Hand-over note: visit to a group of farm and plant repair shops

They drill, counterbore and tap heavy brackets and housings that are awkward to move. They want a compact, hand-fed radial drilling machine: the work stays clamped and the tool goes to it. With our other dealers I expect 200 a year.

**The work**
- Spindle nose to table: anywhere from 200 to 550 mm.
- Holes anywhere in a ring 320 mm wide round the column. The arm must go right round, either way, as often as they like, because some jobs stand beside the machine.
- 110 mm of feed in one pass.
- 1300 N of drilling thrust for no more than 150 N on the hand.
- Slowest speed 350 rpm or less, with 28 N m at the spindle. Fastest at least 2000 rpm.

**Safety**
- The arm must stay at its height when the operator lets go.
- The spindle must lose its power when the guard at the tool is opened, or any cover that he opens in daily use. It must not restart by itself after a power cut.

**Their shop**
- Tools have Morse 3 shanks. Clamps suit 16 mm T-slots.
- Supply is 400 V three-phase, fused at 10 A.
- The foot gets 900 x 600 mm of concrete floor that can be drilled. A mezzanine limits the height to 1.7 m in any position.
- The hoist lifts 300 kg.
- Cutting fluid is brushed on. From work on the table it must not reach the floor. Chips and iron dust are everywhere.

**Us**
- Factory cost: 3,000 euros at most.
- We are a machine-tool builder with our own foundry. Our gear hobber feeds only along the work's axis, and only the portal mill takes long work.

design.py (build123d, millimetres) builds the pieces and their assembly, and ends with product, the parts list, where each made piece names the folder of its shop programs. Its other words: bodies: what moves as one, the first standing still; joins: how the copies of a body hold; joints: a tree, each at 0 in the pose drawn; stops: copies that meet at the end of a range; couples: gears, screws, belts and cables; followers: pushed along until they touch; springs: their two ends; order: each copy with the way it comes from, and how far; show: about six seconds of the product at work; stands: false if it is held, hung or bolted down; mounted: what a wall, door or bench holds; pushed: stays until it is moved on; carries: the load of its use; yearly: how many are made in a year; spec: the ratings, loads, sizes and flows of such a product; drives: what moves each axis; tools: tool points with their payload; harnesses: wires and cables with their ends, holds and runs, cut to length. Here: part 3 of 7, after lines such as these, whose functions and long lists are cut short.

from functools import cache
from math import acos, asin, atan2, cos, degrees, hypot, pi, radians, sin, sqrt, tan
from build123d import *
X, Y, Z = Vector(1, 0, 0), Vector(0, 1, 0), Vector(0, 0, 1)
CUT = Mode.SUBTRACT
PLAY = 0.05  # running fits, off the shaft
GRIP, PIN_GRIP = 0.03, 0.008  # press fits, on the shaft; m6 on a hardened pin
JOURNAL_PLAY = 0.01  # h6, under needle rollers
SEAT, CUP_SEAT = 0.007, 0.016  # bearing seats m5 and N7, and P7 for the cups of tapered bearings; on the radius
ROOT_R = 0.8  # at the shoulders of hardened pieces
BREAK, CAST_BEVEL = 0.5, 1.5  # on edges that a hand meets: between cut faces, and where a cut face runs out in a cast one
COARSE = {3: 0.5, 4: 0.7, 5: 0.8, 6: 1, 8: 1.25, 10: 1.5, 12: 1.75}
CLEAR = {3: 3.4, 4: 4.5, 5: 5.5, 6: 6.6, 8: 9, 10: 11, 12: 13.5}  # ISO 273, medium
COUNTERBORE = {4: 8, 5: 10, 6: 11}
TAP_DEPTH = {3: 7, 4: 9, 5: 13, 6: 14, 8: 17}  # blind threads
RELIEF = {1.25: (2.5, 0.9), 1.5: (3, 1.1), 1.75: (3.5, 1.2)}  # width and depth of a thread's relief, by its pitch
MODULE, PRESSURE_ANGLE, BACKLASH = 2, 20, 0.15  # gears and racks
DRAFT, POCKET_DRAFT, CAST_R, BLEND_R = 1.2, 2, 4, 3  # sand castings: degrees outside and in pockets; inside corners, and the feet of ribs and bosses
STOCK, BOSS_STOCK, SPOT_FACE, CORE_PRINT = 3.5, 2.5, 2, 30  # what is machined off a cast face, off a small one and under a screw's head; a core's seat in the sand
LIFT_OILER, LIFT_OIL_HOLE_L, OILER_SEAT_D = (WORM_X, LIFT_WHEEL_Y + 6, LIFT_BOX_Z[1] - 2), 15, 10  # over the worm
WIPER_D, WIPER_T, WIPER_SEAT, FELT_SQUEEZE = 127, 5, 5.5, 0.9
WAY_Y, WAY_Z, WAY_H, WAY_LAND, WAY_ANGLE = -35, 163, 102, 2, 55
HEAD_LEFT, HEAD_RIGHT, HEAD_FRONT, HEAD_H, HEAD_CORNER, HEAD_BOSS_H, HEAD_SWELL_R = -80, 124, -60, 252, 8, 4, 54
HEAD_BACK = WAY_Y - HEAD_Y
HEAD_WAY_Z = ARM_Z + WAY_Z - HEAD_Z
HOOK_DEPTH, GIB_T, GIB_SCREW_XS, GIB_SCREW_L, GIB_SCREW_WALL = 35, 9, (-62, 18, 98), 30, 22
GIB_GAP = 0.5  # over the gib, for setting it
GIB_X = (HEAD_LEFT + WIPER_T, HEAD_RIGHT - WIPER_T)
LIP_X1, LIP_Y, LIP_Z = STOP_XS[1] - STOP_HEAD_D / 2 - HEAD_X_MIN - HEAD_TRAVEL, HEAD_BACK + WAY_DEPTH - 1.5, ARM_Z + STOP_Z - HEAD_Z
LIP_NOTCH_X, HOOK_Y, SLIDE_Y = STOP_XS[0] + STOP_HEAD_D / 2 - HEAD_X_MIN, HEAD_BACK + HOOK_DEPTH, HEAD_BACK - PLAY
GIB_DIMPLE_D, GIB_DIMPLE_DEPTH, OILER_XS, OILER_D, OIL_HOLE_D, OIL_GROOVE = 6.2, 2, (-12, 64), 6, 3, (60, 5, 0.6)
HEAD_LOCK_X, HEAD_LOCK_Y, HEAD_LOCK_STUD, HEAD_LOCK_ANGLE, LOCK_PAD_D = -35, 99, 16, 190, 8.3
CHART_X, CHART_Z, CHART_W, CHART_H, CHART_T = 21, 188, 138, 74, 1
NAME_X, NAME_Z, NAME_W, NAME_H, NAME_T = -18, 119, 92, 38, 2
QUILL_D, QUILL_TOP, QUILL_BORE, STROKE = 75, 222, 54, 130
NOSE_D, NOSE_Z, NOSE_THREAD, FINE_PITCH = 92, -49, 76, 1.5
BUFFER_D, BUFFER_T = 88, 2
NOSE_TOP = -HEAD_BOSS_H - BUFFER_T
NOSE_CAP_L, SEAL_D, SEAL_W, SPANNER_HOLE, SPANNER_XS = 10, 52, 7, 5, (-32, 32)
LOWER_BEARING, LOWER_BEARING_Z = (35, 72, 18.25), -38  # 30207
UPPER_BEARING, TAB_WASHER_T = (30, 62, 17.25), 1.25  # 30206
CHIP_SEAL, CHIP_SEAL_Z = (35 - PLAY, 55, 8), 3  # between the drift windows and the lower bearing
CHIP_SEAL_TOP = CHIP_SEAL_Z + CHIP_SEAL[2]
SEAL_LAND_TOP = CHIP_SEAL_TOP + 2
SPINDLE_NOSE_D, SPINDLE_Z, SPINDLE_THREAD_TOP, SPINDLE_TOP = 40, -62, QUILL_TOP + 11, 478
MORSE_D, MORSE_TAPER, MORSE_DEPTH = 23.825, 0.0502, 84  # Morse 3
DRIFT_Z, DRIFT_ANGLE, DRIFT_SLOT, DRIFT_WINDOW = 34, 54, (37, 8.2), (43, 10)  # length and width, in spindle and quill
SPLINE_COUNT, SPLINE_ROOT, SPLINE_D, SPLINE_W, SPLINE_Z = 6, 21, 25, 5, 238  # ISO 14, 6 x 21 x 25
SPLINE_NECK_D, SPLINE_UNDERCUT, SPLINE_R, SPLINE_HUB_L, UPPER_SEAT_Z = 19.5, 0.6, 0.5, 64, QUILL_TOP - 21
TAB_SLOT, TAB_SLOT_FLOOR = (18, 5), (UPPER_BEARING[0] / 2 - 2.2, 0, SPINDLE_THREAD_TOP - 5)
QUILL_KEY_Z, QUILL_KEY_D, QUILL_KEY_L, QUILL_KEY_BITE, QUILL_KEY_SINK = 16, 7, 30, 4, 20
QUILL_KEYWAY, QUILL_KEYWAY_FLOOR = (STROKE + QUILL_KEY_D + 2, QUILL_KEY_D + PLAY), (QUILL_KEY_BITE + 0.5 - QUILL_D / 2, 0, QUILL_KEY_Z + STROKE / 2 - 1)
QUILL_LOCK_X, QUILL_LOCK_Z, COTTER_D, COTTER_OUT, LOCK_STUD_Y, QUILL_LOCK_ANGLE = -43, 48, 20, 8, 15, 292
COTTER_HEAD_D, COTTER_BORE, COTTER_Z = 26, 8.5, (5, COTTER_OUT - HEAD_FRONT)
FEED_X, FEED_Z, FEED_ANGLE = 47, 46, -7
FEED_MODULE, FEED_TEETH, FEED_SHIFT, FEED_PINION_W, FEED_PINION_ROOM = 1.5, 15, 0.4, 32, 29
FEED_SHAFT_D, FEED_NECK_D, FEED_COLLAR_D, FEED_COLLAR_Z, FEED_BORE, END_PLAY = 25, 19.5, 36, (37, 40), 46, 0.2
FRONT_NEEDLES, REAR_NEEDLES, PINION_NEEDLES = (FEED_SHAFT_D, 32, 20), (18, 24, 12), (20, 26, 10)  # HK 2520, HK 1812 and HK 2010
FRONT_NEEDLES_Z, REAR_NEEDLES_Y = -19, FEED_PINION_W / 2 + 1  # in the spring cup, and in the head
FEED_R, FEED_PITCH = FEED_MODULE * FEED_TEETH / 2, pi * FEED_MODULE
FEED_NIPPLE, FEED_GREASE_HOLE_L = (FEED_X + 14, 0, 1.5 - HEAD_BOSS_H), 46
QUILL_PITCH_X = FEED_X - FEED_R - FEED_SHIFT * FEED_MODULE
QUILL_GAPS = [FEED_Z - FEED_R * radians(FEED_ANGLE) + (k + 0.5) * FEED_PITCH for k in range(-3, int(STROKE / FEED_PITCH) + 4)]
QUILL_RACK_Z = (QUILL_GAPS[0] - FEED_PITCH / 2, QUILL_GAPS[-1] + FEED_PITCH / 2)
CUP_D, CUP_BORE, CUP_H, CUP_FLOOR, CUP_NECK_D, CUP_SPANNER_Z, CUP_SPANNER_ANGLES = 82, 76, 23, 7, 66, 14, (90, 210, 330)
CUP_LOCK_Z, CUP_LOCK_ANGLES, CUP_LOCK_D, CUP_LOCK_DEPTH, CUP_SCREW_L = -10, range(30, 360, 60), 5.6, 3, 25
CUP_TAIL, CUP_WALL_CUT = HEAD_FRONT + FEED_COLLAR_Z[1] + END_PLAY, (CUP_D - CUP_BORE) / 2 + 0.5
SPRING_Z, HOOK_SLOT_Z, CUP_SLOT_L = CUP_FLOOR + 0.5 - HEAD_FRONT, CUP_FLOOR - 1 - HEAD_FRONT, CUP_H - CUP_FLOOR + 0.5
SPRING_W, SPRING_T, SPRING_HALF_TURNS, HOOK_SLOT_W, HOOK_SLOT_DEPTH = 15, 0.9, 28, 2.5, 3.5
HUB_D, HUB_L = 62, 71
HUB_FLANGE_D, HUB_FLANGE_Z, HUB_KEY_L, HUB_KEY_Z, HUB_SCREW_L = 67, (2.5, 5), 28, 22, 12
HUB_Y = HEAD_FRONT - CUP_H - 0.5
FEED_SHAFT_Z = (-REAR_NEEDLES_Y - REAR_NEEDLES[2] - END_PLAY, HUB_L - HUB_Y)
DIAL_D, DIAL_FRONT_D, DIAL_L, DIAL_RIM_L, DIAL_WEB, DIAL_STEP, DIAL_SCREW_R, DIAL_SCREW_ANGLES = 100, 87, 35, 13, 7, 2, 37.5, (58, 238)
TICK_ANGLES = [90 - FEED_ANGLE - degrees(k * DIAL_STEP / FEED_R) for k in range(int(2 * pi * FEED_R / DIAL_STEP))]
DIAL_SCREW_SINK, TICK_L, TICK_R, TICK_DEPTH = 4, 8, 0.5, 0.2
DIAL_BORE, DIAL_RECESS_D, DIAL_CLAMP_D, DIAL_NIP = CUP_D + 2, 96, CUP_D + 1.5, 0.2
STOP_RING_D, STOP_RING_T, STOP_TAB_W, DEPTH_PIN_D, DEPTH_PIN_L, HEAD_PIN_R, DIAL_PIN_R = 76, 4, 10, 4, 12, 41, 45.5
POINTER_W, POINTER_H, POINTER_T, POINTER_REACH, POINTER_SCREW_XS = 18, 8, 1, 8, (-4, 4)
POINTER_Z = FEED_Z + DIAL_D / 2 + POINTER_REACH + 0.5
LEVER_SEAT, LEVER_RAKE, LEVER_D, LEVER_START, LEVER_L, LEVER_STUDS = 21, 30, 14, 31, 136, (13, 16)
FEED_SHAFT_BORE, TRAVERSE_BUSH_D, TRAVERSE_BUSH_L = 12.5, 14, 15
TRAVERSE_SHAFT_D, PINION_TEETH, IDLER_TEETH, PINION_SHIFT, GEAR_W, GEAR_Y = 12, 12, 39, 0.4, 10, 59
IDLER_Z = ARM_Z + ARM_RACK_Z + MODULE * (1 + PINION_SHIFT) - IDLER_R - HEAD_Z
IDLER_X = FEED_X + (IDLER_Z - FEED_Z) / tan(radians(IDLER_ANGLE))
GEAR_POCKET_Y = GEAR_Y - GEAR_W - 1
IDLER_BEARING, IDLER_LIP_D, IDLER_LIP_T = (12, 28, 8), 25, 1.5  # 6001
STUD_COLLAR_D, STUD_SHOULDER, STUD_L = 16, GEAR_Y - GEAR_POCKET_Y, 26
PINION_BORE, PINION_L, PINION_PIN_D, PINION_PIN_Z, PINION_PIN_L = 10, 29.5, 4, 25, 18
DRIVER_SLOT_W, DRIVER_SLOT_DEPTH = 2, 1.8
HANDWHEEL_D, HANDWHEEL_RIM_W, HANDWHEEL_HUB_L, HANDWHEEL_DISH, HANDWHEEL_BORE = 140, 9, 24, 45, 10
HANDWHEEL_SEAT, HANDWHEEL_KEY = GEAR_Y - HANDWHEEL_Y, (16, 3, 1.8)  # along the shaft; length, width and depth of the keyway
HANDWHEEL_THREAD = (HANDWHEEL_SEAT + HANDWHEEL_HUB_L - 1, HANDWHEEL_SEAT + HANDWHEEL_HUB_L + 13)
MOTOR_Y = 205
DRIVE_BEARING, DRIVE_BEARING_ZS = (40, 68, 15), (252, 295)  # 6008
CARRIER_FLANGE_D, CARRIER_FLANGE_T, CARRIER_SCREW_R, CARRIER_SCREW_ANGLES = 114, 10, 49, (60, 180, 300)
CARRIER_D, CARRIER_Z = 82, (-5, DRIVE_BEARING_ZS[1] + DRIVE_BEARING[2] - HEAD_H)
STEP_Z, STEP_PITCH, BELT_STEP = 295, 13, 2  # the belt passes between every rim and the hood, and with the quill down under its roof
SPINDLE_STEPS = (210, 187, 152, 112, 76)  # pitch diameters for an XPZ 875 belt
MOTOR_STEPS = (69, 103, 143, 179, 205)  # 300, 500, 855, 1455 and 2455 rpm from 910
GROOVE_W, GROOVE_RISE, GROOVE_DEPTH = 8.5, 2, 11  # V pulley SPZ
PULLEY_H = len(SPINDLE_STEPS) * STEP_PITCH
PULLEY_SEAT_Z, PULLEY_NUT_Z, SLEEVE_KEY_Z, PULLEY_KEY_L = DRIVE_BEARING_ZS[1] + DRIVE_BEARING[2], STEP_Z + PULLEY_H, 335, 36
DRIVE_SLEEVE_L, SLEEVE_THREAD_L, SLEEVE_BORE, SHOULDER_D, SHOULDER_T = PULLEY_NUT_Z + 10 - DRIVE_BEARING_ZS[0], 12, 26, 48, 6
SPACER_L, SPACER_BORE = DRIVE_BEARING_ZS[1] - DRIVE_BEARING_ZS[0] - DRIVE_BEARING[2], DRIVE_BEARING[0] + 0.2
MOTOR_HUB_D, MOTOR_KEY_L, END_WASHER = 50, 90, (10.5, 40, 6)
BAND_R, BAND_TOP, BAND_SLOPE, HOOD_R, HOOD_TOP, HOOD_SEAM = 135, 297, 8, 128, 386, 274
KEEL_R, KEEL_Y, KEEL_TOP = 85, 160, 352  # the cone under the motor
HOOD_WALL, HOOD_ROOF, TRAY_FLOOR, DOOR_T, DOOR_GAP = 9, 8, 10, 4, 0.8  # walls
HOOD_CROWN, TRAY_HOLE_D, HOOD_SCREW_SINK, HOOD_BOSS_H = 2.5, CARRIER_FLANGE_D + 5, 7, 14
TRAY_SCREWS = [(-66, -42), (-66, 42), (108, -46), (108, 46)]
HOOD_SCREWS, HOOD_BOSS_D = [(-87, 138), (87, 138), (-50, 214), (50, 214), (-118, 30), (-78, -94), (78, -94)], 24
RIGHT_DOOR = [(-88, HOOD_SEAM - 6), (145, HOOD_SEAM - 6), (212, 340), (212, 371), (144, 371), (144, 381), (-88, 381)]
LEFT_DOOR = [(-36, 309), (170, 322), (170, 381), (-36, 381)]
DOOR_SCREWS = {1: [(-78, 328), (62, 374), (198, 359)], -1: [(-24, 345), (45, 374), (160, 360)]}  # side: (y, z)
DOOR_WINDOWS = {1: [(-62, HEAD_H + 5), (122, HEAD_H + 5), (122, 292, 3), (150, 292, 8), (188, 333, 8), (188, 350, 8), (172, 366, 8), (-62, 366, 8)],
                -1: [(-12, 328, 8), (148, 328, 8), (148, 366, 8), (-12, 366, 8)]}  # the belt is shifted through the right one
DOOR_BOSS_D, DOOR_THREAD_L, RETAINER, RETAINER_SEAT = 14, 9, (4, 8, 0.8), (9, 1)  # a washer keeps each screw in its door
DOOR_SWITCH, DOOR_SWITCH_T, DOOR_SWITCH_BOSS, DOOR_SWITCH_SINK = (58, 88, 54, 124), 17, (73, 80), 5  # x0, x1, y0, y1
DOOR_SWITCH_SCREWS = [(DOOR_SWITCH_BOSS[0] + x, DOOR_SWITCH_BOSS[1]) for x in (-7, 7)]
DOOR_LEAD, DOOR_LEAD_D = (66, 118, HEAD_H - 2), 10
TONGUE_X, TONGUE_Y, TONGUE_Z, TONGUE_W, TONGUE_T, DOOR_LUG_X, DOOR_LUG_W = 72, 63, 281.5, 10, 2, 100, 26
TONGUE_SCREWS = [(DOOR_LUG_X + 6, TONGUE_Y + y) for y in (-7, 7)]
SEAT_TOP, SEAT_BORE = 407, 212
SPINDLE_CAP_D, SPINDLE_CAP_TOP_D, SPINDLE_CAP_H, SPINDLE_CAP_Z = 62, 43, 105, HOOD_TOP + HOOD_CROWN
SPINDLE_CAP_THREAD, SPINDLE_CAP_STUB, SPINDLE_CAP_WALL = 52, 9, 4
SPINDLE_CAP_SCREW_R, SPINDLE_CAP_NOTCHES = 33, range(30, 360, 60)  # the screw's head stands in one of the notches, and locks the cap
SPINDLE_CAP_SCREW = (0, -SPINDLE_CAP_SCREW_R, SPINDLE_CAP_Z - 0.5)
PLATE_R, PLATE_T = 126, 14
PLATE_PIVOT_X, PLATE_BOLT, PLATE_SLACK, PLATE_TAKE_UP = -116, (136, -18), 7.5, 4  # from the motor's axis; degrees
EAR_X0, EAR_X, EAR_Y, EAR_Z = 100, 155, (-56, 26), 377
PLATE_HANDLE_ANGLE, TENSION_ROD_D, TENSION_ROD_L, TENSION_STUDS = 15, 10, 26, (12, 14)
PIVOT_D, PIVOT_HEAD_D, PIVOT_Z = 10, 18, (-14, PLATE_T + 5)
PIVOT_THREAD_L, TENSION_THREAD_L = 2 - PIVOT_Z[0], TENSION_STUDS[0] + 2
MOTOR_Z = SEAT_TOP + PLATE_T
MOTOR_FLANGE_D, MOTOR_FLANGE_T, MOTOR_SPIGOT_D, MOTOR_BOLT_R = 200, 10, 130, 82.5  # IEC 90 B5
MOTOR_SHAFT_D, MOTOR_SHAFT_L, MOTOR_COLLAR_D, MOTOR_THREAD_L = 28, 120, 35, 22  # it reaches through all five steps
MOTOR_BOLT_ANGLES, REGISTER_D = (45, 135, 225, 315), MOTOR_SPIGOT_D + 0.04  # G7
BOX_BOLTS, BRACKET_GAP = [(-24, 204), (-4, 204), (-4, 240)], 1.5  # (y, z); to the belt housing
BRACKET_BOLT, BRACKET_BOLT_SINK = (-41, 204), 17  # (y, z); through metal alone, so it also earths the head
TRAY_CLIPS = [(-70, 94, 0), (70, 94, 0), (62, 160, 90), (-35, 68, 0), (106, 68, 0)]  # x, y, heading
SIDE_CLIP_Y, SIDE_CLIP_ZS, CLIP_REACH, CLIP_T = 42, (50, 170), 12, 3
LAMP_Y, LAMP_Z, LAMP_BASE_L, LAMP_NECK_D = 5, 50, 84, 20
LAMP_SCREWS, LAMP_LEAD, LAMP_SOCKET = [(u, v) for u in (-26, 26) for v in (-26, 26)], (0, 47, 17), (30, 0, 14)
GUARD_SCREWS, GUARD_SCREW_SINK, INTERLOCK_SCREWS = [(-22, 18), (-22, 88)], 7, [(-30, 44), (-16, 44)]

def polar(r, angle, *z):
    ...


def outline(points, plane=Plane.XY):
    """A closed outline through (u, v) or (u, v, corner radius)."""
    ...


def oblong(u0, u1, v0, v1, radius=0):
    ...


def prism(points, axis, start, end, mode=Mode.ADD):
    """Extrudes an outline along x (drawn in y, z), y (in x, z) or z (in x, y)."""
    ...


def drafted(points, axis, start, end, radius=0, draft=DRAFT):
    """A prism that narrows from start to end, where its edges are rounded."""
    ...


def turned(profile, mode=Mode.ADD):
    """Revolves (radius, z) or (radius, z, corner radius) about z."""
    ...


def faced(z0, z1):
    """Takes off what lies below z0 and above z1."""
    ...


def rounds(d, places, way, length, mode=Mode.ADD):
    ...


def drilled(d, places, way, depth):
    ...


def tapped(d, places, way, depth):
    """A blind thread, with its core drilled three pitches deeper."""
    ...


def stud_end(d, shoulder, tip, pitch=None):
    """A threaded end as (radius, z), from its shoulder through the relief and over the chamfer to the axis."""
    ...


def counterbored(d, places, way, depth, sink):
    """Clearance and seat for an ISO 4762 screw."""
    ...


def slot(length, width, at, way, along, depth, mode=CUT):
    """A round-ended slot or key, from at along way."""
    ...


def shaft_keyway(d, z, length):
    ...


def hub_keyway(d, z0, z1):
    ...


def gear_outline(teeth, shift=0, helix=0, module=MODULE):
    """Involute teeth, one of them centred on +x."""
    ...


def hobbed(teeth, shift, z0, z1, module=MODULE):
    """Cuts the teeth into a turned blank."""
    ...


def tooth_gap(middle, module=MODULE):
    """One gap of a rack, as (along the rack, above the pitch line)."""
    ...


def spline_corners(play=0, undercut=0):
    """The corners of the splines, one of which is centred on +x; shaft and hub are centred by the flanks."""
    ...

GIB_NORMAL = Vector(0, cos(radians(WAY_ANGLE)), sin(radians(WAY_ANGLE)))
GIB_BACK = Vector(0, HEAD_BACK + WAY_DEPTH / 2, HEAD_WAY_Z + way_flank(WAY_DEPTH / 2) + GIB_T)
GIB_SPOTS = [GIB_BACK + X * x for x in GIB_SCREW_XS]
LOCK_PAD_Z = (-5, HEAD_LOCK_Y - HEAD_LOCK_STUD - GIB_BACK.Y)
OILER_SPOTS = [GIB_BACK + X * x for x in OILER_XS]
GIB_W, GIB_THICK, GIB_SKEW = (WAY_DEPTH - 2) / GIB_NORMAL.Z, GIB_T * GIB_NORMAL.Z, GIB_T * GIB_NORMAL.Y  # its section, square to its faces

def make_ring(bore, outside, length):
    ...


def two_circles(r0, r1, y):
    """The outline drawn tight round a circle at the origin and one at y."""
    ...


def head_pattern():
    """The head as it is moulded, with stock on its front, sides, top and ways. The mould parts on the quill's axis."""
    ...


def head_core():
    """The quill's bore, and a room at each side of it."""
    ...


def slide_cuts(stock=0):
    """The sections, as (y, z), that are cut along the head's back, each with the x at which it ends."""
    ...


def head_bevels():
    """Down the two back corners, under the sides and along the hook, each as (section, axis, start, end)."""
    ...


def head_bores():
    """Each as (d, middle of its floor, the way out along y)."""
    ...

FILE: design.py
def head_threads():
    """Each as (d, places, way, depth)."""
    return [
        (8, [(QUILL_LOCK_X, LOCK_STUD_Y, QUILL_LOCK_Z)], Y, TAP_DEPTH[8]),
        (8, [(FEED_X, HEAD_FRONT - CUP_LOCK_Z, -HEAD_BOSS_H)], Z, CUP_SCREW_L + HEAD_BOSS_H + 2),
        (3, [(FEED_X + x, HEAD_FRONT, POINTER_Z) for x in POINTER_SCREW_XS], Y, TAP_DEPTH[3]),
        (8, [(IDLER_X, GEAR_POCKET_Y, IDLER_Z)], -Y, 21),
        (6, [polar(CARRIER_SCREW_R, a, HEAD_H) for a in CARRIER_SCREW_ANGLES], -Z, TAP_DEPTH[6]),
        (8, [(x, y, HEAD_H) for x, y in TRAY_SCREWS], -Z, TAP_DEPTH[8]),
        (10, [(HEAD_LEFT + QUILL_KEY_SINK, 0, QUILL_KEY_Z)], X, 28),
        (6, [(HEAD_LEFT, y, z) for y, z in GUARD_SCREWS], X, TAP_DEPTH[6]),
        (4, [(HEAD_LEFT, SIDE_CLIP_Y - CLIP_REACH, z) for z in SIDE_CLIP_ZS], X, TAP_DEPTH[4]),
        (6, [(HEAD_RIGHT, y, z) for y, z in (*BOX_BOLTS, BRACKET_BOLT)], -X, TAP_DEPTH[6]),
        (5, [(HEAD_RIGHT, LAMP_Y + u, LAMP_Z + v) for u, v in LAMP_SCREWS], -X, 17)]


def make_head():
    with BuildPart() as head:
        add(head_pattern())
        add(head_core(), mode=CUT)
        prism(oblong(HEAD_LEFT, HEAD_RIGHT, -HEAD_BOSS_H, HEAD_H), "y", HEAD_FRONT, HOOK_Y, Mode.INTERSECT)
        for section, end in slide_cuts():
            prism(section, "x", HEAD_LEFT, end, CUT)
        prism(oblong(LIP_X1, HEAD_RIGHT, 0, HEAD_WAY_Z), "y", SLIDE_Y, HOOK_Y, CUT)
        for edge in head_bevels():
            prism(*edge, CUT)
        drilled(QUILL_D, [(0, 0, -HEAD_BOSS_H)], Z, HEAD_H + HEAD_BOSS_H)
        for d, floor, side in head_bores():
            drilled(d, [floor], Y * side, HEAD_BACK - HEAD_FRONT)
        for hole in head_threads():
            tapped(*hole)
        drilled(CLEAR[10], [(HEAD_LEFT, 0, QUILL_KEY_Z)], X, QUILL_KEY_SINK)
        drilled(DEPTH_PIN_D, [(FEED_X + HEAD_PIN_R, HEAD_FRONT, FEED_Z)], Y, DEPTH_PIN_L - STOP_RING_T)  # the spring cup shuts the pin in
        drilled(OILER_SEAT_D, [FEED_NIPPLE], -Z, STOCK)
        drilled(OILER_D, [FEED_NIPPLE], Z, FEED_GREASE_HOLE_L)
        # gib screws, oilers and head lock
        drilled(6, GIB_SPOTS, GIB_NORMAL, GIB_SCREW_WALL)
        drilled(OILER_D, OILER_SPOTS, GIB_NORMAL, GIB_SCREW_WALL)
        drilled(10, [(HEAD_LOCK_X, HOOK_Y, GIB_BACK.Z)], -Y, HEAD_LOCK_STUD - 1)
        drilled(10 - COARSE[10], [(HEAD_LOCK_X, HOOK_Y, GIB_BACK.Z)], -Y, HOOK_DEPTH - 3)
    return head.part


def gib_section(back=0, face=0):
    """The gib's section, grown by so much at its back and its face."""
    half, lean = GIB_W / 2, GIB_SKEW / GIB_THICK
    return [(side * half - z * lean, z) for side, z in ((-1, back), (1, back), (1, -GIB_THICK - face), (-1, -GIB_THICK - face))]


def make_gib():
    """Origin midway across the width of its back, where the screws bear. Two grooves spread the oil over its face."""
    with BuildPart() as gib:
        prism(gib_section(), "x", *GIB_X)
        drilled(GIB_DIMPLE_D, [(x, 0, 0) for x in GIB_SCREW_XS], -Z, GIB_DIMPLE_DEPTH)
        drilled(OIL_HOLE_D, [(x, 0, 0) for x in OILER_XS], -Z, GIB_THICK)
        for x in OILER_XS:
            slot(*OIL_GROOVE[:2], (x, 0, -GIB_THICK), Z, X, OIL_GROOVE[2])
    return gib.part


def make_way_wiper():
    """A felt pad on each end of the gib, squeezed between hook and way, keeps chips from under it."""
    with BuildPart() as wiper:
        prism(gib_section(GIB_GAP * GIB_NORMAL.Z + FELT_SQUEEZE / 2, FELT_SQUEEZE / 2), "x", 0, WIPER_T)
    return wiper.part


def make_lock_pad():
    """The head lock pushes its bevel onto the gib."""
    slope = tan(radians(WAY_ANGLE))
    with BuildPart() as pad:
        turned(oblong(0, LOCK_PAD_D / 2, *LOCK_PAD_Z))
        prism([(-5, -5 * slope), (5, 5 * slope), (5, -10), (-5, -10)], "x", -5, 5, CUT)
    return pad.part


def make_speed_chart():
    with BuildPart() as chart:
        prism(oblong(-CHART_W / 2, CHART_W / 2, -CHART_H / 2, CHART_H / 2, 4), "z", 0, CHART_T)
    return chart.part


def make_name_plate():
    with BuildPart() as plate:
        prism(oblong(-NAME_W / 2, NAME_W / 2, -NAME_H / 2, NAME_H / 2, 3), "z", 0, NAME_T)
    return plate.part


def make_quill():
    r, nose_r, bore_r, thread_r = (QUILL_D - PLAY) / 2, NOSE_D / 2, QUILL_BORE / 2, NOSE_THREAD / 2
    lower_top, upper_foot, cap_top = LOWER_BEARING_Z + LOWER_BEARING[2], QUILL_TOP - UPPER_BEARING[2], NOSE_Z + NOSE_CAP_L
    lower_r, upper_r = LOWER_BEARING[1] / 2 - CUP_SEAT, UPPER_BEARING[1] / 2 - CUP_SEAT
    with BuildPart() as quill:
        turned([(thread_r, NOSE_Z), (nose_r - 1, NOSE_Z), (nose_r, NOSE_Z + 1), (nose_r, NOSE_TOP - 1),
                (nose_r - 1, NOSE_TOP), (r, NOSE_TOP), (r, QUILL_TOP - 2), (r - 1, QUILL_TOP),
                (upper_r + 0.5, QUILL_TOP), (upper_r, QUILL_TOP - 1), (upper_r, upper_foot), (bore_r, upper_foot),  # bearing seats
                (bore_r, CHIP_SEAL_TOP), (CHIP_SEAL[1] / 2, CHIP_SEAL_TOP), (CHIP_SEAL[1] / 2, lower_top + 4), (bore_r + 4, lower_top),
                (lower_r, lower_top), (lower_r, cap_top), (thread_r, cap_top)])
        turned(oblong(lower_r, thread_r + 0.3, cap_top - RELIEF[FINE_PITCH][0], cap_top), CUT)
        prism(oblong(QUILL_PITCH_X + FEED_MODULE, nose_r, *QUILL_RACK_Z), "y", -r, r, CUT)
        gaps = [outline([(QUILL_PITCH_X + h, u) for u, h in tooth_gap(z, FEED_MODULE)], Plane.XZ) for z in QUILL_GAPS]
        extrude([gap.face() for gap in gaps], r, both=True, mode=CUT)
        slot(*QUILL_KEYWAY, QUILL_KEYWAY_FLOOR, -X, Z, 5)
        way = Vector(polar(1, DRIFT_ANGLE, 0))
        slot(*DRIFT_WINDOW, Z * DRIFT_Z - way * nose_r, way, Z, NOSE_D)
    return quill.part


def make_quill_buffer():
    """A rubber ring on the quill's nose takes the blow when the spring brings the quill home."""
    return make_ring(QUILL_D, BUFFER_D, BUFFER_T)


def make_nose_cap():
    """Closes the quill and holds the lip seal; two holes take a pin spanner."""
    r, bore_r, floor = NOSE_THREAD / 2, SPINDLE_NOSE_D / 2 + 0.5, NOSE_CAP_L - SEAL_W
    with BuildPart() as cap:
        turned([(bore_r, 0), (r, 0), (r, NOSE_CAP_L - 1), (r - 1, NOSE_CAP_L), (SEAL_D / 2 + 0.4, NOSE_CAP_L), (SEAL_D / 2, NOSE_CAP_L - 1), (SEAL_D / 2, floor), (bore_r, floor)])
        drilled(SPANNER_HOLE, [(x, 0, 0) for x in SPANNER_XS], Z, SPANNER_HOLE)
    return cap.part


def make_spindle():
    nose_r, lower_r, upper_r, spline_r = SPINDLE_NOSE_D / 2, LOWER_BEARING[0] / 2, UPPER_BEARING[0] / 2, (SPLINE_D - PLAY) / 2
    lower_top, thread_top, socket = LOWER_BEARING_Z + LOWER_BEARING[2], SPINDLE_THREAD_TOP, SPINDLE_Z + MORSE_DEPTH
    with BuildPart() as spindle:
        turned([(MORSE_D / 2, SPINDLE_Z), (nose_r - 2, SPINDLE_Z), (nose_r, SPINDLE_Z + 2), (nose_r, LOWER_BEARING_Z),
                (lower_r + SEAT, LOWER_BEARING_Z, ROOT_R), (lower_r + SEAT, lower_top),
                (CHIP_SEAL[0] / 2, lower_top + 1), (CHIP_SEAL[0] / 2, SEAL_LAND_TOP), (lower_r - 0.3, SEAL_LAND_TOP + 1),
                (lower_r - 0.3, UPPER_SEAT_Z - 4), (upper_r, UPPER_SEAT_Z), (upper_r, thread_top - 1),
                (upper_r - 1, thread_top), (SPLINE_NECK_D / 2, thread_top), (SPLINE_NECK_D / 2, SPLINE_Z),
                (spline_r, SPLINE_Z), (spline_r, SPINDLE_TOP - 1.5), (spline_r - 1.5, SPINDLE_TOP),
                (0, SPINDLE_TOP), (0, socket), ((MORSE_D - MORSE_TAPER * MORSE_DEPTH) / 2, socket)])
        with BuildSketch(Plane.XY.offset(SPLINE_Z)):
            Circle(SPLINE_D)
            add(outline([(*p, SPLINE_R) if hypot(*p) < SPLINE_ROOT / 2 else p for p in spline_corners(PLAY, SPLINE_UNDERCUT)]), mode=CUT)
        extrude(amount=SPINDLE_TOP - SPLINE_Z, mode=CUT)
        slot(*DRIFT_SLOT, (-nose_r, 0, DRIFT_Z), X, Z, SPINDLE_NOSE_D)
        slot(*TAB_SLOT, TAB_SLOT_FLOOR, X, Z, 3)
    return spindle.part


def make_lock_cotter():
    """Slides on its stud; the lever drives its scallop onto the quill. Origin beside the quill's axis, z toward the operator."""
    r, head_r, bore_r, neck, (tip, face) = (COTTER_D - PLAY) / 2, COTTER_HEAD_D / 2, COTTER_BORE / 2, 1 - HEAD_FRONT, COTTER_Z
    with BuildPart() as cotter:
        turned([(bore_r, tip), (r - 0.5, tip), (r, tip + 0.5), (r, neck), (head_r, neck), (head_r, face - 1.5), (head_r - 1.5, face), (bore_r, face)])
        drilled(QUILL_D - PLAY, [(-QUILL_LOCK_X, -COTTER_D, 0)], Y, 2 * COTTER_D)
    return cotter.part


def feed_shaft_blank():
    """Rear journal, pinion, a neck for the hob, the collar that lies between head and spring cup, and the front journal."""
    r, rear_r, tip_r = (FEED_SHAFT_D - JOURNAL_PLAY) / 2, (REAR_NEEDLES[0] - JOURNAL_PLAY) / 2, FEED_R + FEED_MODULE * (1 + FEED_SHIFT)
    neck_r, collar_r, face, (rear, front), (back, fore) = FEED_NECK_D / 2, FEED_COLLAR_D / 2, FEED_PINION_W / 2, FEED_SHAFT_Z, FEED_COLLAR_Z
    with BuildPart() as blank:
        turned([(0, rear), (rear_r - 1, rear), (rear_r, rear + 1), (rear_r, -face, ROOT_R), (tip_r, -face), (tip_r, face), (neck_r, face, ROOT_R), (neck_r, back, ROOT_R),
                (collar_r, back), (collar_r, fore), (r, fore, ROOT_R), (r, front - 1), (r - 1, front), (0, front)])
    return blank.part


def make_feed_shaft():
    """Origin in the middle of the pinion, z toward the operator."""
    r, front = FEED_SHAFT_D / 2, FEED_SHAFT_Z[1]
    with BuildPart() as shaft:
        add(feed_shaft_blank())
        hobbed(FEED_TEETH, FEED_SHIFT, -FEED_PINION_W / 2 - 1, FEED_PINION_W / 2 + 1, FEED_MODULE)
        Hole(FEED_SHAFT_BORE / 2)
        drilled(TRAVERSE_BUSH_D, [(0, 0, front)], -Z, TRAVERSE_BUSH_L)
        shaft_keyway(FEED_SHAFT_D, HUB_KEY_Z - HUB_Y, HUB_KEY_L)
        prism(oblong(-r - 1, HOOK_SLOT_DEPTH - r, -HOOK_SLOT_W / 2, HOOK_SLOT_W / 2), "z", HOOK_SLOT_Z, front, CUT)  # takes the spring's hook
    return shaft.part


def make_spring_cup():
    """Holds the feed shaft's front bearing and the return spring; the stop ring turns on its neck. Origin on the head's front face.
    A pin spanner turns it to wind the spring, and a dog screw from under the head enters one of the six holes in its spigot."""
    spigot_r, seat_r, bore_r, neck = (FEED_BORE - PLAY) / 2, FRONT_NEEDLES[1] / 2, FEED_SHAFT_D / 2 + 0.5, STOP_RING_T + 0.3
    seat = FRONT_NEEDLES_Z + FRONT_NEEDLES[2]
    with BuildPart() as cup:
        turned([(seat_r + 0.3, CUP_TAIL), (spigot_r - 1, CUP_TAIL), (spigot_r, CUP_TAIL + 1), (spigot_r, 0), (CUP_NECK_D / 2, 0), (CUP_NECK_D / 2, neck), (CUP_D / 2, neck),
                (CUP_D / 2, CUP_H), (CUP_BORE / 2, CUP_H), (CUP_BORE / 2, CUP_FLOOR), (bore_r, CUP_FLOOR), (bore_r, seat), (seat_r, seat), (seat_r, CUP_TAIL + 0.8)])
        for a in CUP_LOCK_ANGLES:
            drilled(CUP_LOCK_D, [polar(FEED_BORE / 2, a, CUP_LOCK_Z)], polar(-1, a, 0), CUP_LOCK_DEPTH)
        for a in CUP_SPANNER_ANGLES:
            drilled(SPANNER_HOLE, [polar(CUP_D / 2, a, CUP_SPANNER_Z)], polar(-1, a, 0), CUP_WALL_CUT)
        slot(2 * CUP_SLOT_L, HOOK_SLOT_W, polar(-CUP_D / 2, FEED_ANGLE, CUP_H), Vector(polar(1, FEED_ANGLE, 0)), Z, CUP_WALL_CUT)
    return cup.part


def lever_place(side):
    """A feed lever's seat, in the hub's frame."""
    way = Vector(0, side * cos(radians(LEVER_RAKE)), sin(radians(LEVER_RAKE)))
    return Z * LEVER_SEAT + way * LEVER_START, way


def make_feed_hub():
    r, flange_r, (rear, front) = (HUB_D - PLAY) / 2, HUB_FLANGE_D / 2, HUB_FLANGE_Z
    with BuildPart() as hub:
        turned([(FEED_SHAFT_D / 2, 0), (r, 0), (r, rear), (flange_r, rear), (flange_r, front), (r, front), (r, HUB_L - 3), (r - 3, HUB_L), (FEED_SHAFT_D / 2, HUB_L)])
        hub_keyway(FEED_SHAFT_D, 0, HUB_L)
        for at, way in map(lever_place, (-1, 1)):
            drilled(LEVER_D + 2, [at], way, 12)
            drilled(12, [at], -way, LEVER_START - 8)
        drilled(6, [(r, 0, HUB_KEY_Z)], -X, r - 14)
    return hub.part


def make_depth_dial():
    """One tick for every 2 mm of feed. Origin on the hub's flange."""
    rear = DIAL_WEB - DIAL_L
    with BuildPart() as dial:
        turned([(HUB_D / 2, 0), (DIAL_BORE / 2, 0), (DIAL_BORE / 2, rear), (DIAL_D / 2, rear), (DIAL_D / 2, rear + DIAL_RIM_L),
                (DIAL_FRONT_D / 2, DIAL_WEB - 0.5), (DIAL_FRONT_D / 2 - 0.5, DIAL_WEB), (HUB_D / 2, DIAL_WEB)])
        drilled(DIAL_RECESS_D, [(0, 0, rear)], Z, STOP_RING_T)
        drilled(DEPTH_PIN_D, [DIAL_PIN], Z, DEPTH_PIN_L)  # the head's face shuts the pin in
        with BuildSketch(Plane.XY.offset(rear)):
            with Locations(*[polar(DIAL_D / 2 + TICK_R - TICK_DEPTH, a) for a in TICK_ANGLES]):
                Circle(TICK_R)
        extrude(amount=TICK_L, mode=CUT)
        counterbored(4, [polar(DIAL_SCREW_R, a, DIAL_WEB) for a in DIAL_SCREW_ANGLES], -Z, DIAL_WEB, DIAL_SCREW_SINK)
    return dial.part


def make_dial_clamp():
    """Two screws draw it toward the dial, and the hub's flange is nipped between them. In the hub's frame."""
    r, recess_r, floor, face = DIAL_CLAMP_D / 2, (HUB_FLANGE_D + 0.2) / 2, HUB_FLANGE_Z[0], HUB_FLANGE_Z[1] - DIAL_NIP
    with BuildPart() as clamp:
        turned([(HUB_D / 2, 0), (r, 0), (r, face), (recess_r, face), (recess_r, floor), (HUB_D / 2, floor)])
        drilled(4, [polar(DIAL_SCREW_R, a, 0) for a in DIAL_SCREW_ANGLES], Z, face)
    return clamp.part

def make_stop_ring():
    with BuildPart() as ring:
        rounds(STOP_RING_D, [(0, 0, 0)], Z, STOP_RING_T)
        prism(oblong(0, DIAL_RECESS_D / 2 - 0.8, -STOP_TAB_W / 2, STOP_TAB_W / 2, 1), "z", 0, STOP_RING_T)
        Hole((CUP_NECK_D + 0.4) / 2)
    return ring.part


def make_dial_pointer():
    w, h = POINTER_W / 2, POINTER_H / 2
    with BuildPart() as pointer:
        prism([(-w, h, 2), (-w, -h, 2), (0, -POINTER_REACH), (w, -h, 2), (w, h, 2)], "z", 0, POINTER_T)
        drilled(CLEAR[3], [(x, 0, 0) for x in POINTER_SCREW_XS], Z, POINTER_T)
    return pointer.part


def studded_rod(d, length, thread_d, studs):
    with BuildPart() as rod:
        turned([*stud_end(thread_d, 0, -studs[0])[::-1], (d / 2, 0), (d / 2, length), *stud_end(thread_d, length, length + studs[1])])
    return rod.part


def make_feed_lever():
    return studded_rod(LEVER_D, LEVER_L, 12, LEVER_STUDS)


def make_traverse_shaft():
    """Origin at its rear end, z toward the operator."""
    r, end_r, seat_r = (TRAVERSE_SHAFT_D - PLAY) / 2, (PINION_BORE - 0.02) / 2, (HANDWHEEL_BORE - 0.02) / 2
    length, width, depth = HANDWHEEL_KEY
    with BuildPart() as shaft:
        turned([(0, 0), (end_r - 0.5, 0), (end_r, 0.5), (end_r, PINION_L), (r, PINION_L), (r, HANDWHEEL_SEAT),
                (seat_r, HANDWHEEL_SEAT), (seat_r, HANDWHEEL_THREAD[0]), *stud_end(8, *HANDWHEEL_THREAD)])
        drilled(PINION_PIN_D, [(-r - 1, 0, PINION_PIN_Z)], X, 2 * r + 2)
        slot(length, width, (HANDWHEEL_BORE / 2 - depth, 0, HANDWHEEL_SEAT + HANDWHEEL_HUB_L / 2), X, Z, depth)
    return shaft.part


def make_traverse_pinion():
    """Its hub is the traverse shaft's rear journal."""
    tip_r, hub_r = MODULE * (PINION_TEETH / 2 + 1 + PINION_SHIFT), (PINION_NEEDLES[0] - JOURNAL_PLAY) / 2
    with BuildPart() as pinion:
        turned([(0, 0), (tip_r, 0), (tip_r, GEAR_W), (hub_r, GEAR_W, ROOT_R), (hub_r, PINION_L - 1), (hub_r - 1, PINION_L), (0, PINION_L)])
        hobbed(PINION_TEETH, PINION_SHIFT, 0, GEAR_W + 1)
        Hole(PINION_BORE / 2)
        drilled(PINION_PIN_D, [(-tip_r, 0, PINION_PIN_Z)], X, 2 * tip_r)
    return pinion.part


def make_idler_gear():
    with BuildPart() as idler:
        extrude(gear_outline(IDLER_TEETH, -PINION_SHIFT), GEAR_W, dir=Z)
        Hole(IDLER_LIP_D / 2)
        drilled(IDLER_BEARING[1] - 2 * SEAT, [(0, 0, IDLER_LIP_T)], Z, GEAR_W)
    return idler.part


def make_idler_stud():
    r, collar_r, collar = (IDLER_BEARING[0] + PIN_GRIP) / 2, STUD_COLLAR_D / 2, IDLER_LIP_T + IDLER_BEARING[2]
    with BuildPart() as stud:
        turned([(0, 0), (r - 0.5, 0), (r, 0.5), (r, collar), (collar_r, collar), (collar_r, STUD_SHOULDER), *stud_end(8, STUD_SHOULDER, STUD_L)])
        prism(oblong(-collar_r, collar_r, -DRIVER_SLOT_W / 2, DRIVER_SLOT_W / 2), "z", 0, DRIVER_SLOT_DEPTH, CUT)
    return stud.part


# ---------------------------------------------------------------- belt drive

def make_bearing_carrier():
    """Origin on the head's top face; its spigot sits in the quill's bore."""
    seat_r, spigot_r, width, (foot, top) = DRIVE_BEARING[1] / 2 - SEAT, (QUILL_D - 0.02) / 2, DRIVE_BEARING[2], CARRIER_Z
    with BuildPart() as carrier:
        turned([(seat_r + 0.4, foot), (spigot_r - 0.5, foot), (spigot_r, foot + 0.5), (spigot_r, 0), (CARRIER_FLANGE_D / 2, 0),
                (CARRIER_FLANGE_D / 2, CARRIER_FLANGE_T), (CARRIER_D / 2, CARRIER_FLANGE_T),
                (CARRIER_D / 2, top), (seat_r + 0.4, top), (seat_r, top - 1), (seat_r, top - width),
                (seat_r - 3, top - width), (seat_r - 3, width), (seat_r, width), (seat_r, foot + 1)])
        drilled(CLEAR[6], [polar(CARRIER_SCREW_R, a, 0) for a in CARRIER_SCREW_ANGLES], Z, CARRIER_FLANGE_T)
    return carrier.part


def make_drive_sleeve():
    """Origin at the shoulder under its lower bearing."""
    r, top, seats = DRIVE_BEARING[0] / 2, DRIVE_SLEEVE_L, PULLEY_SEAT_Z - DRIVE_BEARING_ZS[0]
    with BuildPart() as sleeve:
        turned([(0, -SHOULDER_T), (SHOULDER_D / 2, -SHOULDER_T), (SHOULDER_D / 2, 0), (r + SEAT, 0), (r + SEAT, seats - 1), (r, seats), (r, top - 1), (r - 1, top),
                (SLEEVE_BORE / 2, top), (SLEEVE_BORE / 2, SPLINE_HUB_L), (0, SPLINE_HUB_L)])
        prism(spline_corners(), "z", -SHOULDER_T, SPLINE_HUB_L, CUT)
        shaft_keyway(DRIVE_BEARING[0], SLEEVE_KEY_Z - DRIVE_BEARING_ZS[0], PULLEY_KEY_L)
    return sleeve.part


def make_bearing_spacer():
    return make_ring(SPACER_BORE, SHOULDER_D, SPACER_L)


def vee(pitch_d, depth):
    """An SPZ section about z = 0, from the rim to this depth and back."""
    lean, rim = tan(radians(19 if pitch_d > 80 else 17)), pitch_d / 2 + GROOVE_RISE
    top = GROOVE_W / 2 + GROOVE_RISE * lean
    return [(rim, -top), (rim - depth, depth * lean - top), (rim - depth, top - depth * lean), (rim, top)]


def pulley_rim(steps):
    """The grooved outside of a cone pulley, from z = 0 up."""
    rim = []
    for k, d in enumerate(steps):
        r = d / 2 + GROOVE_RISE
        rim += [(r, k * STEP_PITCH), *[(u, (k + 0.5) * STEP_PITCH + v) for u, v in vee(d, GROOVE_DEPTH)], (r, (k + 1) * STEP_PITCH)]
    return rim


def spindle_pulley_hollow():
    """Its cored underside, as (radius, z) from the hub to the rim. The keyway runs out through the nose that bears on the inner ring."""
    seat = PULLEY_SEAT_Z - STEP_Z
    return [(22.5, seat), (22.7, seat + 4, 2.5), (30, seat + 5, CAST_R), (31, 32, CAST_R), (52, 32, CAST_R), (85, 5, 8), (87, 0)]


def make_spindle_pulley():
    bore_r, seat = DRIVE_BEARING[0] / 2, PULLEY_SEAT_Z - STEP_Z
    with BuildPart() as pulley:
        turned([*pulley_rim(SPINDLE_STEPS), (bore_r, PULLEY_H), (bore_r, seat), *spindle_pulley_hollow()])
        hub_keyway(DRIVE_BEARING[0], seat, PULLEY_H)
    return pulley.part


def motor_pulley_hollow():
    """Its cored top, as (radius, z) from the rim to the hub's end."""
    r, shoulder = MOTOR_HUB_D / 2, MOTOR_Z - STEP_Z
    return [(87, PULLEY_H), (85, 57, CAST_R), (58, 37, CAST_R), (r + 2, 35, CAST_R), (r, shoulder - 8, 3), (MOTOR_COLLAR_D / 2, shoulder)]


def make_motor_pulley():
    """An end bolt draws it against the motor shaft's collar."""
    bore_r, shoulder = MOTOR_SHAFT_D / 2, MOTOR_Z - STEP_Z
    with BuildPart() as pulley:
        turned([*pulley_rim(MOTOR_STEPS), *motor_pulley_hollow(), (bore_r, shoulder), (bore_r, 0)])
        hub_keyway(MOTOR_SHAFT_D, 0, shoulder)
    return pulley.part


def housing_plan(z, inset=0):
    up = min((z - HEAD_H) / (KEEL_TOP - HEAD_H), 1)
    front = BAND_R + (z - HOOD_SEAM) * tan(radians(POCKET_DRAFT)) if z <= BAND_TOP else HOOD_R
    return Pos(0, 0, z) * two_circles(front - inset, KEEL_R + (HOOD_R - KEEL_R) * up - inset, KEEL_Y + (MOTOR_Y - KEEL_Y) * up)


@cache
def housing_body(inset=0, floor=HEAD_H, top=HOOD_TOP):
    """The belt housing's outside, or what lies inset inside it: a band round the spindle pulley, a cone under the motor."""
    with BuildPart() as body:
        loft([housing_plan(z, inset) for z in (floor, BAND_TOP, BAND_TOP + BAND_SLOPE, KEEL_TOP)], ruled=True)
        extrude(housing_plan(KEEL_TOP, inset), top + HOOD_CROWN - KEEL_TOP, dir=Z)
        prism([(0, top + HOOD_CROWN - 0.2), (BAND_R, top - 0.5), (BAND_R, top + 5), (-BAND_R, top + 5), (-BAND_R, top - 0.5)], "y", -MOTOR_Y, 2 * MOTOR_Y, CUT)
        fillet([edge for edge in body.edges() if edge.center().Z > top - 1 and abs(edge.center().X) > 1], CAST_R)
    return body.part


def door_screw_places(side):
    """Where each door screw's head bears, and the way it faces."""
    ways = [Vector(side * sqrt(HOOD_R ** 2 - min(y, 0) ** 2), min(y, 0)) / HOOD_R for y, z in DOOR_SCREWS[side]]
    return [(way * HOOD_R + Vector(0, max(y, 0), z), way) for way, (y, z) in zip(ways, DOOR_SCREWS[side])]


def door_skin(side, gap):
    """The part of the housing's skin that a door takes, with a gap round it."""
    with BuildPart() as skin:
        with BuildSketch(Plane.YZ):
            add(outline(RIGHT_DOOR if side > 0 else LEFT_DOOR))
            if gap:
                offset(amount=-gap, kind=Kind.INTERSECTION)
        extrude(amount=BAND_R + 5, dir=X * side)
        if gap:
            add(housing_body(), mode=Mode.INTERSECT)
            split(bisect_by=Plane.XY.offset(HOOD_SEAM + gap))
        add(housing_body(DOOR_T, HEAD_H, SEAT_TOP), mode=CUT)
    return skin.part


def tray_core():
    """The tray's inside, less the bosses for the hood's screws and the door switch; and the hole for the bearing carrier."""
    r, high = HOOD_BOSS_D / 2, HOOD_SEAM + STOCK - HEAD_H - TRAY_FLOOR
    with BuildPart() as boss:
        turned([(0, -1), (r + 4, -1), (r + 4, 0), (r + 0.5, 0, 3), (r, high), (0, high)])
    with BuildPart() as core:
        add(housing_body(HOOD_WALL, HEAD_H + TRAY_FLOOR))
        split(bisect_by=Plane.XY.offset(BAND_TOP - 1), keep=Keep.BOTTOM)
        fillet(core.faces().sort_by(Axis.Z)[0].edges(), 2)
        with Locations(*[(x, y, HEAD_H + TRAY_FLOOR) for x, y in (*HOOD_SCREWS, DOOR_SWITCH_BOSS)]):
            add(boss.part, mode=CUT)
        turned([(0, HEAD_H - 15), (TRAY_HOLE_D / 2 - 0.5, HEAD_H - 15), (TRAY_HOLE_D / 2 + 0.5, HOOD_SEAM), (0, HOOD_SEAM)])
    return core.part


def clip_screws():
    return [Vector(x, y) + Vector(polar(CLIP_REACH, a + 90, HEAD_H)) for x, y, a in TRAY_CLIPS]


def tray_body():
    """The foot of the housing, its lower edge bevelled."""
    with BuildPart() as body:
        loft([housing_plan(HEAD_H, CAST_BEVEL), housing_plan(HEAD_H + CAST_BEVEL), housing_plan(BAND_TOP)], ruled=True)
    return body.part


def make_belt_tray():
    with BuildPart() as tray:
        add(tray_body())
        add(tray_core(), mode=CUT)
        split(bisect_by=Plane.XY.offset(HOOD_SEAM), keep=Keep.BOTTOM)
        drilled(CLEAR[8], [(x, y, HEAD_H) for x, y in TRAY_SCREWS], Z, TRAY_FLOOR)
        counterbored(6, [(x, y, HEAD_H) for x, y in HOOD_SCREWS], Z, HOOD_SEAM - HEAD_H, HOOD_SCREW_SINK)
        drilled(4, clip_screws(), Z, TRAY_FLOOR)
        tapped(4, [(x, y, HOOD_SEAM) for x, y in DOOR_SWITCH_SCREWS], -Z, TAP_DEPTH[4])
        drilled(DOOR_LEAD_D, [(*DOOR_LEAD[:2], HEAD_H)], Z, TRAY_FLOOR)
    return tray.part


def gabled(low, high):
    """Trims the hood's top and bottom, with draft from its middle."""
    far = EAR_X + 5
    lean = far * tan(radians(DRAFT))
    prism([(0, low), (far, low + lean), (far, high - lean), (0, high), (-far, high - lean), (-far, low + lean)], "y", -MOTOR_Y, 2 * MOTOR_Y, Mode.INTERSECT)


def hood_pattern():
    """The hood as it is moulded, with stock on the seam and the motor plate's seat. The mould parts on its middle."""
    low, high, brim = HOOD_SEAM - STOCK - 1.5, SEAT_TOP + STOCK + 1.5, SEAT_TOP - CAST_BEVEL
    with BuildPart() as seat:
        turned([(0, EAR_Z + 2), (HOOD_R, EAR_Z + 2), (HOOD_R, brim), (HOOD_R + brim - high, high), (0, high)])
    with BuildPart() as pattern:
        add(housing_body())
        for side in (-1, 1):
            add(door_skin(side, 0), mode=CUT)
        turned([(0, HOOD_TOP), (SPINDLE_CAP_D / 2 + 1, HOOD_TOP), (SPINDLE_CAP_D / 2 + 1, SPINDLE_CAP_Z + SPOT_FACE), (0, SPINDLE_CAP_Z + STOCK)])
        # the motor plate's seat and its ear
        add(Pos(0, MOTOR_Y) * seat.part)
        with BuildPart():
            prism([(EAR_X0, MOTOR_Y + EAR_Y[0] - 1.3), (EAR_X, MOTOR_Y + EAR_Y[0], 10), (EAR_X, MOTOR_Y + EAR_Y[1], 10), (EAR_X0, MOTOR_Y + EAR_Y[1] + 1.3)], "z", EAR_Z - 2, high)
            prism([(EAR_X0, EAR_Z - 2), (EAR_X, EAR_Z - 2), (EAR_X, EAR_Z), (EAR_X0, EAR_Z - 1.3)], "y", 0, 2 * MOTOR_Y, CUT)
        gabled(low, high)
    return pattern.part


def hood_core():
    """The hood's inside, with prints through the seam, the motor's opening and both windows."""
    low, high = HEAD_H, SEAT_TOP + CORE_PRINT
    with BuildPart() as core:
        add(housing_body(HOOD_WALL, low, HOOD_TOP - HOOD_ROOF))
        rounds(SEAT_BORE, [(0, MOTOR_Y, high)], -Z, high - KEEL_TOP - 5)
        gabled(low + 0.5, high - 0.5)
        for side in (-1, 1):
            add(drafted(DOOR_WINDOWS[side], "x", side * KEEL_R, side * (BAND_R + CORE_PRINT / 2)))
    return core.part


def hood_bosses():
    with BuildPart() as bosses:
        for x, y in HOOD_SCREWS:
            way = Vector(x, min(y, 0) + max(y - KEEL_Y, 0)).normalized()
            slot(HOOD_BOSS_D + 30, HOOD_BOSS_D, Vector(x, y, HOOD_SEAM - 2) + way * 15, Z, way, HOOD_BOSS_H + 2, Mode.ADD)
        for at, way in door_screw_places(1) + door_screw_places(-1):
            rounds(DOOR_BOSS_D, [at - way * DOOR_T], -way, DOOR_THREAD_L)
    return bosses.part


def make_belt_hood():
    with BuildPart() as hood:
        add(hood_pattern())
        add(hood_core() - hood_bosses(), mode=CUT)
        faced(HOOD_SEAM, SEAT_TOP)
        drilled(SPINDLE_CAP_D + 4, [(0, 0, SPINDLE_CAP_Z)], Z, 2 * STOCK)
        drilled(SPINDLE_CAP_THREAD, [(0, 0, SPINDLE_CAP_Z)], -Z, HOOD_ROOF + HOOD_CROWN)
        drilled(COUNTERBORE[5], [SPINDLE_CAP_SCREW], Z, 2 * STOCK)
        drilled(5, [SPINDLE_CAP_SCREW], -Z, HOOD_ROOF + HOOD_CROWN)
        for at, way in door_screw_places(1) + door_screw_places(-1):
            drilled(4, [at], -way, DOOR_T + DOOR_THREAD_L)
            drilled(RETAINER_SEAT[0], [at], -way, DOOR_T + RETAINER_SEAT[1])
        drilled(6, [(x, y, HOOD_SEAM) for x, y in HOOD_SCREWS], Z, HOOD_BOSS_H)
        tapped(8, [(PLATE_PIVOT_X, MOTOR_Y, SEAT_TOP)], -Z, PIVOT_THREAD_L)
        drilled(10, [(PLATE_BOLT[0], MOTOR_Y + PLATE_BOLT[1], SEAT_TOP)], -Z, SEAT_TOP - EAR_Z + 1)
    return hood.part


def belt_door(side):
    with BuildPart() as door:
        add(door_skin(side, DOOR_GAP))
        for at, way in door_screw_places(side):
            drilled(CLEAR[4], [at], -way, DOOR_T + 1)
    return door.part


def door_lug():
    """Carries the door switch's tongue."""
    with BuildPart() as lug:
        prism(oblong(DOOR_LUG_X, BAND_R, TONGUE_Y - DOOR_LUG_W / 2, TONGUE_Y + DOOR_LUG_W / 2, CAST_R), "z", HOOD_SEAM + DOOR_GAP, TONGUE_Z)
        add(housing_body(), mode=Mode.INTERSECT)
    return lug.part


def make_right_door():
    with BuildPart() as door:
        add([belt_door(1), door_lug()])
        drilled(4, [(x, y, HOOD_SEAM) for x, y in TONGUE_SCREWS], Z, TONGUE_Z - HOOD_SEAM)
    return door.part


def make_left_door():
    return belt_door(-1)


def make_spindle_cap():
    r, top_r, thread_r, wall = SPINDLE_CAP_D / 2, SPINDLE_CAP_TOP_D / 2, SPINDLE_CAP_THREAD / 2, SPINDLE_CAP_WALL
    stub = stud_end(SPINDLE_CAP_THREAD, 0, -SPINDLE_CAP_STUB, FINE_PITCH)[-2::-1]
    with BuildPart() as cap:
        turned([(thread_r - wall, -SPINDLE_CAP_STUB), *stub, (r, 0), (top_r, SPINDLE_CAP_H, 5),
                (0, SPINDLE_CAP_H), (0, SPINDLE_CAP_H - wall), (top_r - wall, SPINDLE_CAP_H - wall)])
        drilled(COUNTERBORE[5], [polar(SPINDLE_CAP_SCREW_R, a, 0) for a in SPINDLE_CAP_NOTCHES], Z, SPINDLE_CAP_H)
    return cap.part


def plate_blank():
    """The motor plate's outline with a flat for the tension rod, and the slot for its bolt."""
    reach = Vector(PLATE_BOLT) - X * PLATE_PIVOT_X
    with BuildPart() as blank:
        rounds(2 * PLATE_R, [(0, 0, 0)], Z, PLATE_T)
        drilled(4 * PLATE_T, [TENSION_SEAT.position], Plane(TENSION_SEAT).z_dir, 1)
        prism(oblong(EAR_X0, EAR_X, *EAR_Y, 10), "z", 0, PLATE_T)
        with BuildSketch():
            with BuildLine(mode=Mode.PRIVATE):
                track = CenterArc((PLATE_PIVOT_X, 0), reach.length, degrees(atan2(reach.Y, reach.X)) - PLATE_TAKE_UP + 0.1, PLATE_SLACK + PLATE_TAKE_UP - 0.2)
            SlotArc(track, CLEAR[10])
        extrude(amount=PLATE_T, dir=Z, mode=CUT)
    return blank.part


def make_motor_plate():
    """Swings on its pivot to slacken the belt. Origin on the motor's axis."""
    seat = Plane(TENSION_SEAT)
    with BuildPart() as plate:
        add(plate_blank())
        drilled(REGISTER_D, [(0, 0, 0)], Z, PLATE_T)
        drilled(10, [polar(MOTOR_BOLT_R, a, 0) for a in MOTOR_BOLT_ANGLES], Z, PLATE_T)
        drilled(PIVOT_D, [(PLATE_PIVOT_X, 0, 0)], Z, PLATE_T)
        tapped(8, [seat.origin], -seat.z_dir, TENSION_THREAD_L)
    return plate.part


def make_plate_pivot():
    r, head_r, (tip, top) = (PIVOT_D - PLAY) / 2, PIVOT_HEAD_D / 2, PIVOT_Z
    with BuildPart() as pivot:
        turned([*stud_end(8, 0, tip)[::-1], (r, 0), (r, PLATE_T + 0.1), (head_r, PLATE_T + 0.1), (head_r, top - 1), (head_r - 1, top), (0, top)])
        prism(oblong(-head_r, head_r, -DRIVER_SLOT_W / 2, DRIVER_SLOT_W / 2), "z", top - DRIVER_SLOT_DEPTH, top, CUT)
    return pivot.part


def make_tension_rod():
    return studded_rod(TENSION_ROD_D, TENSION_ROD_L, 8, TENSION_STUDS)
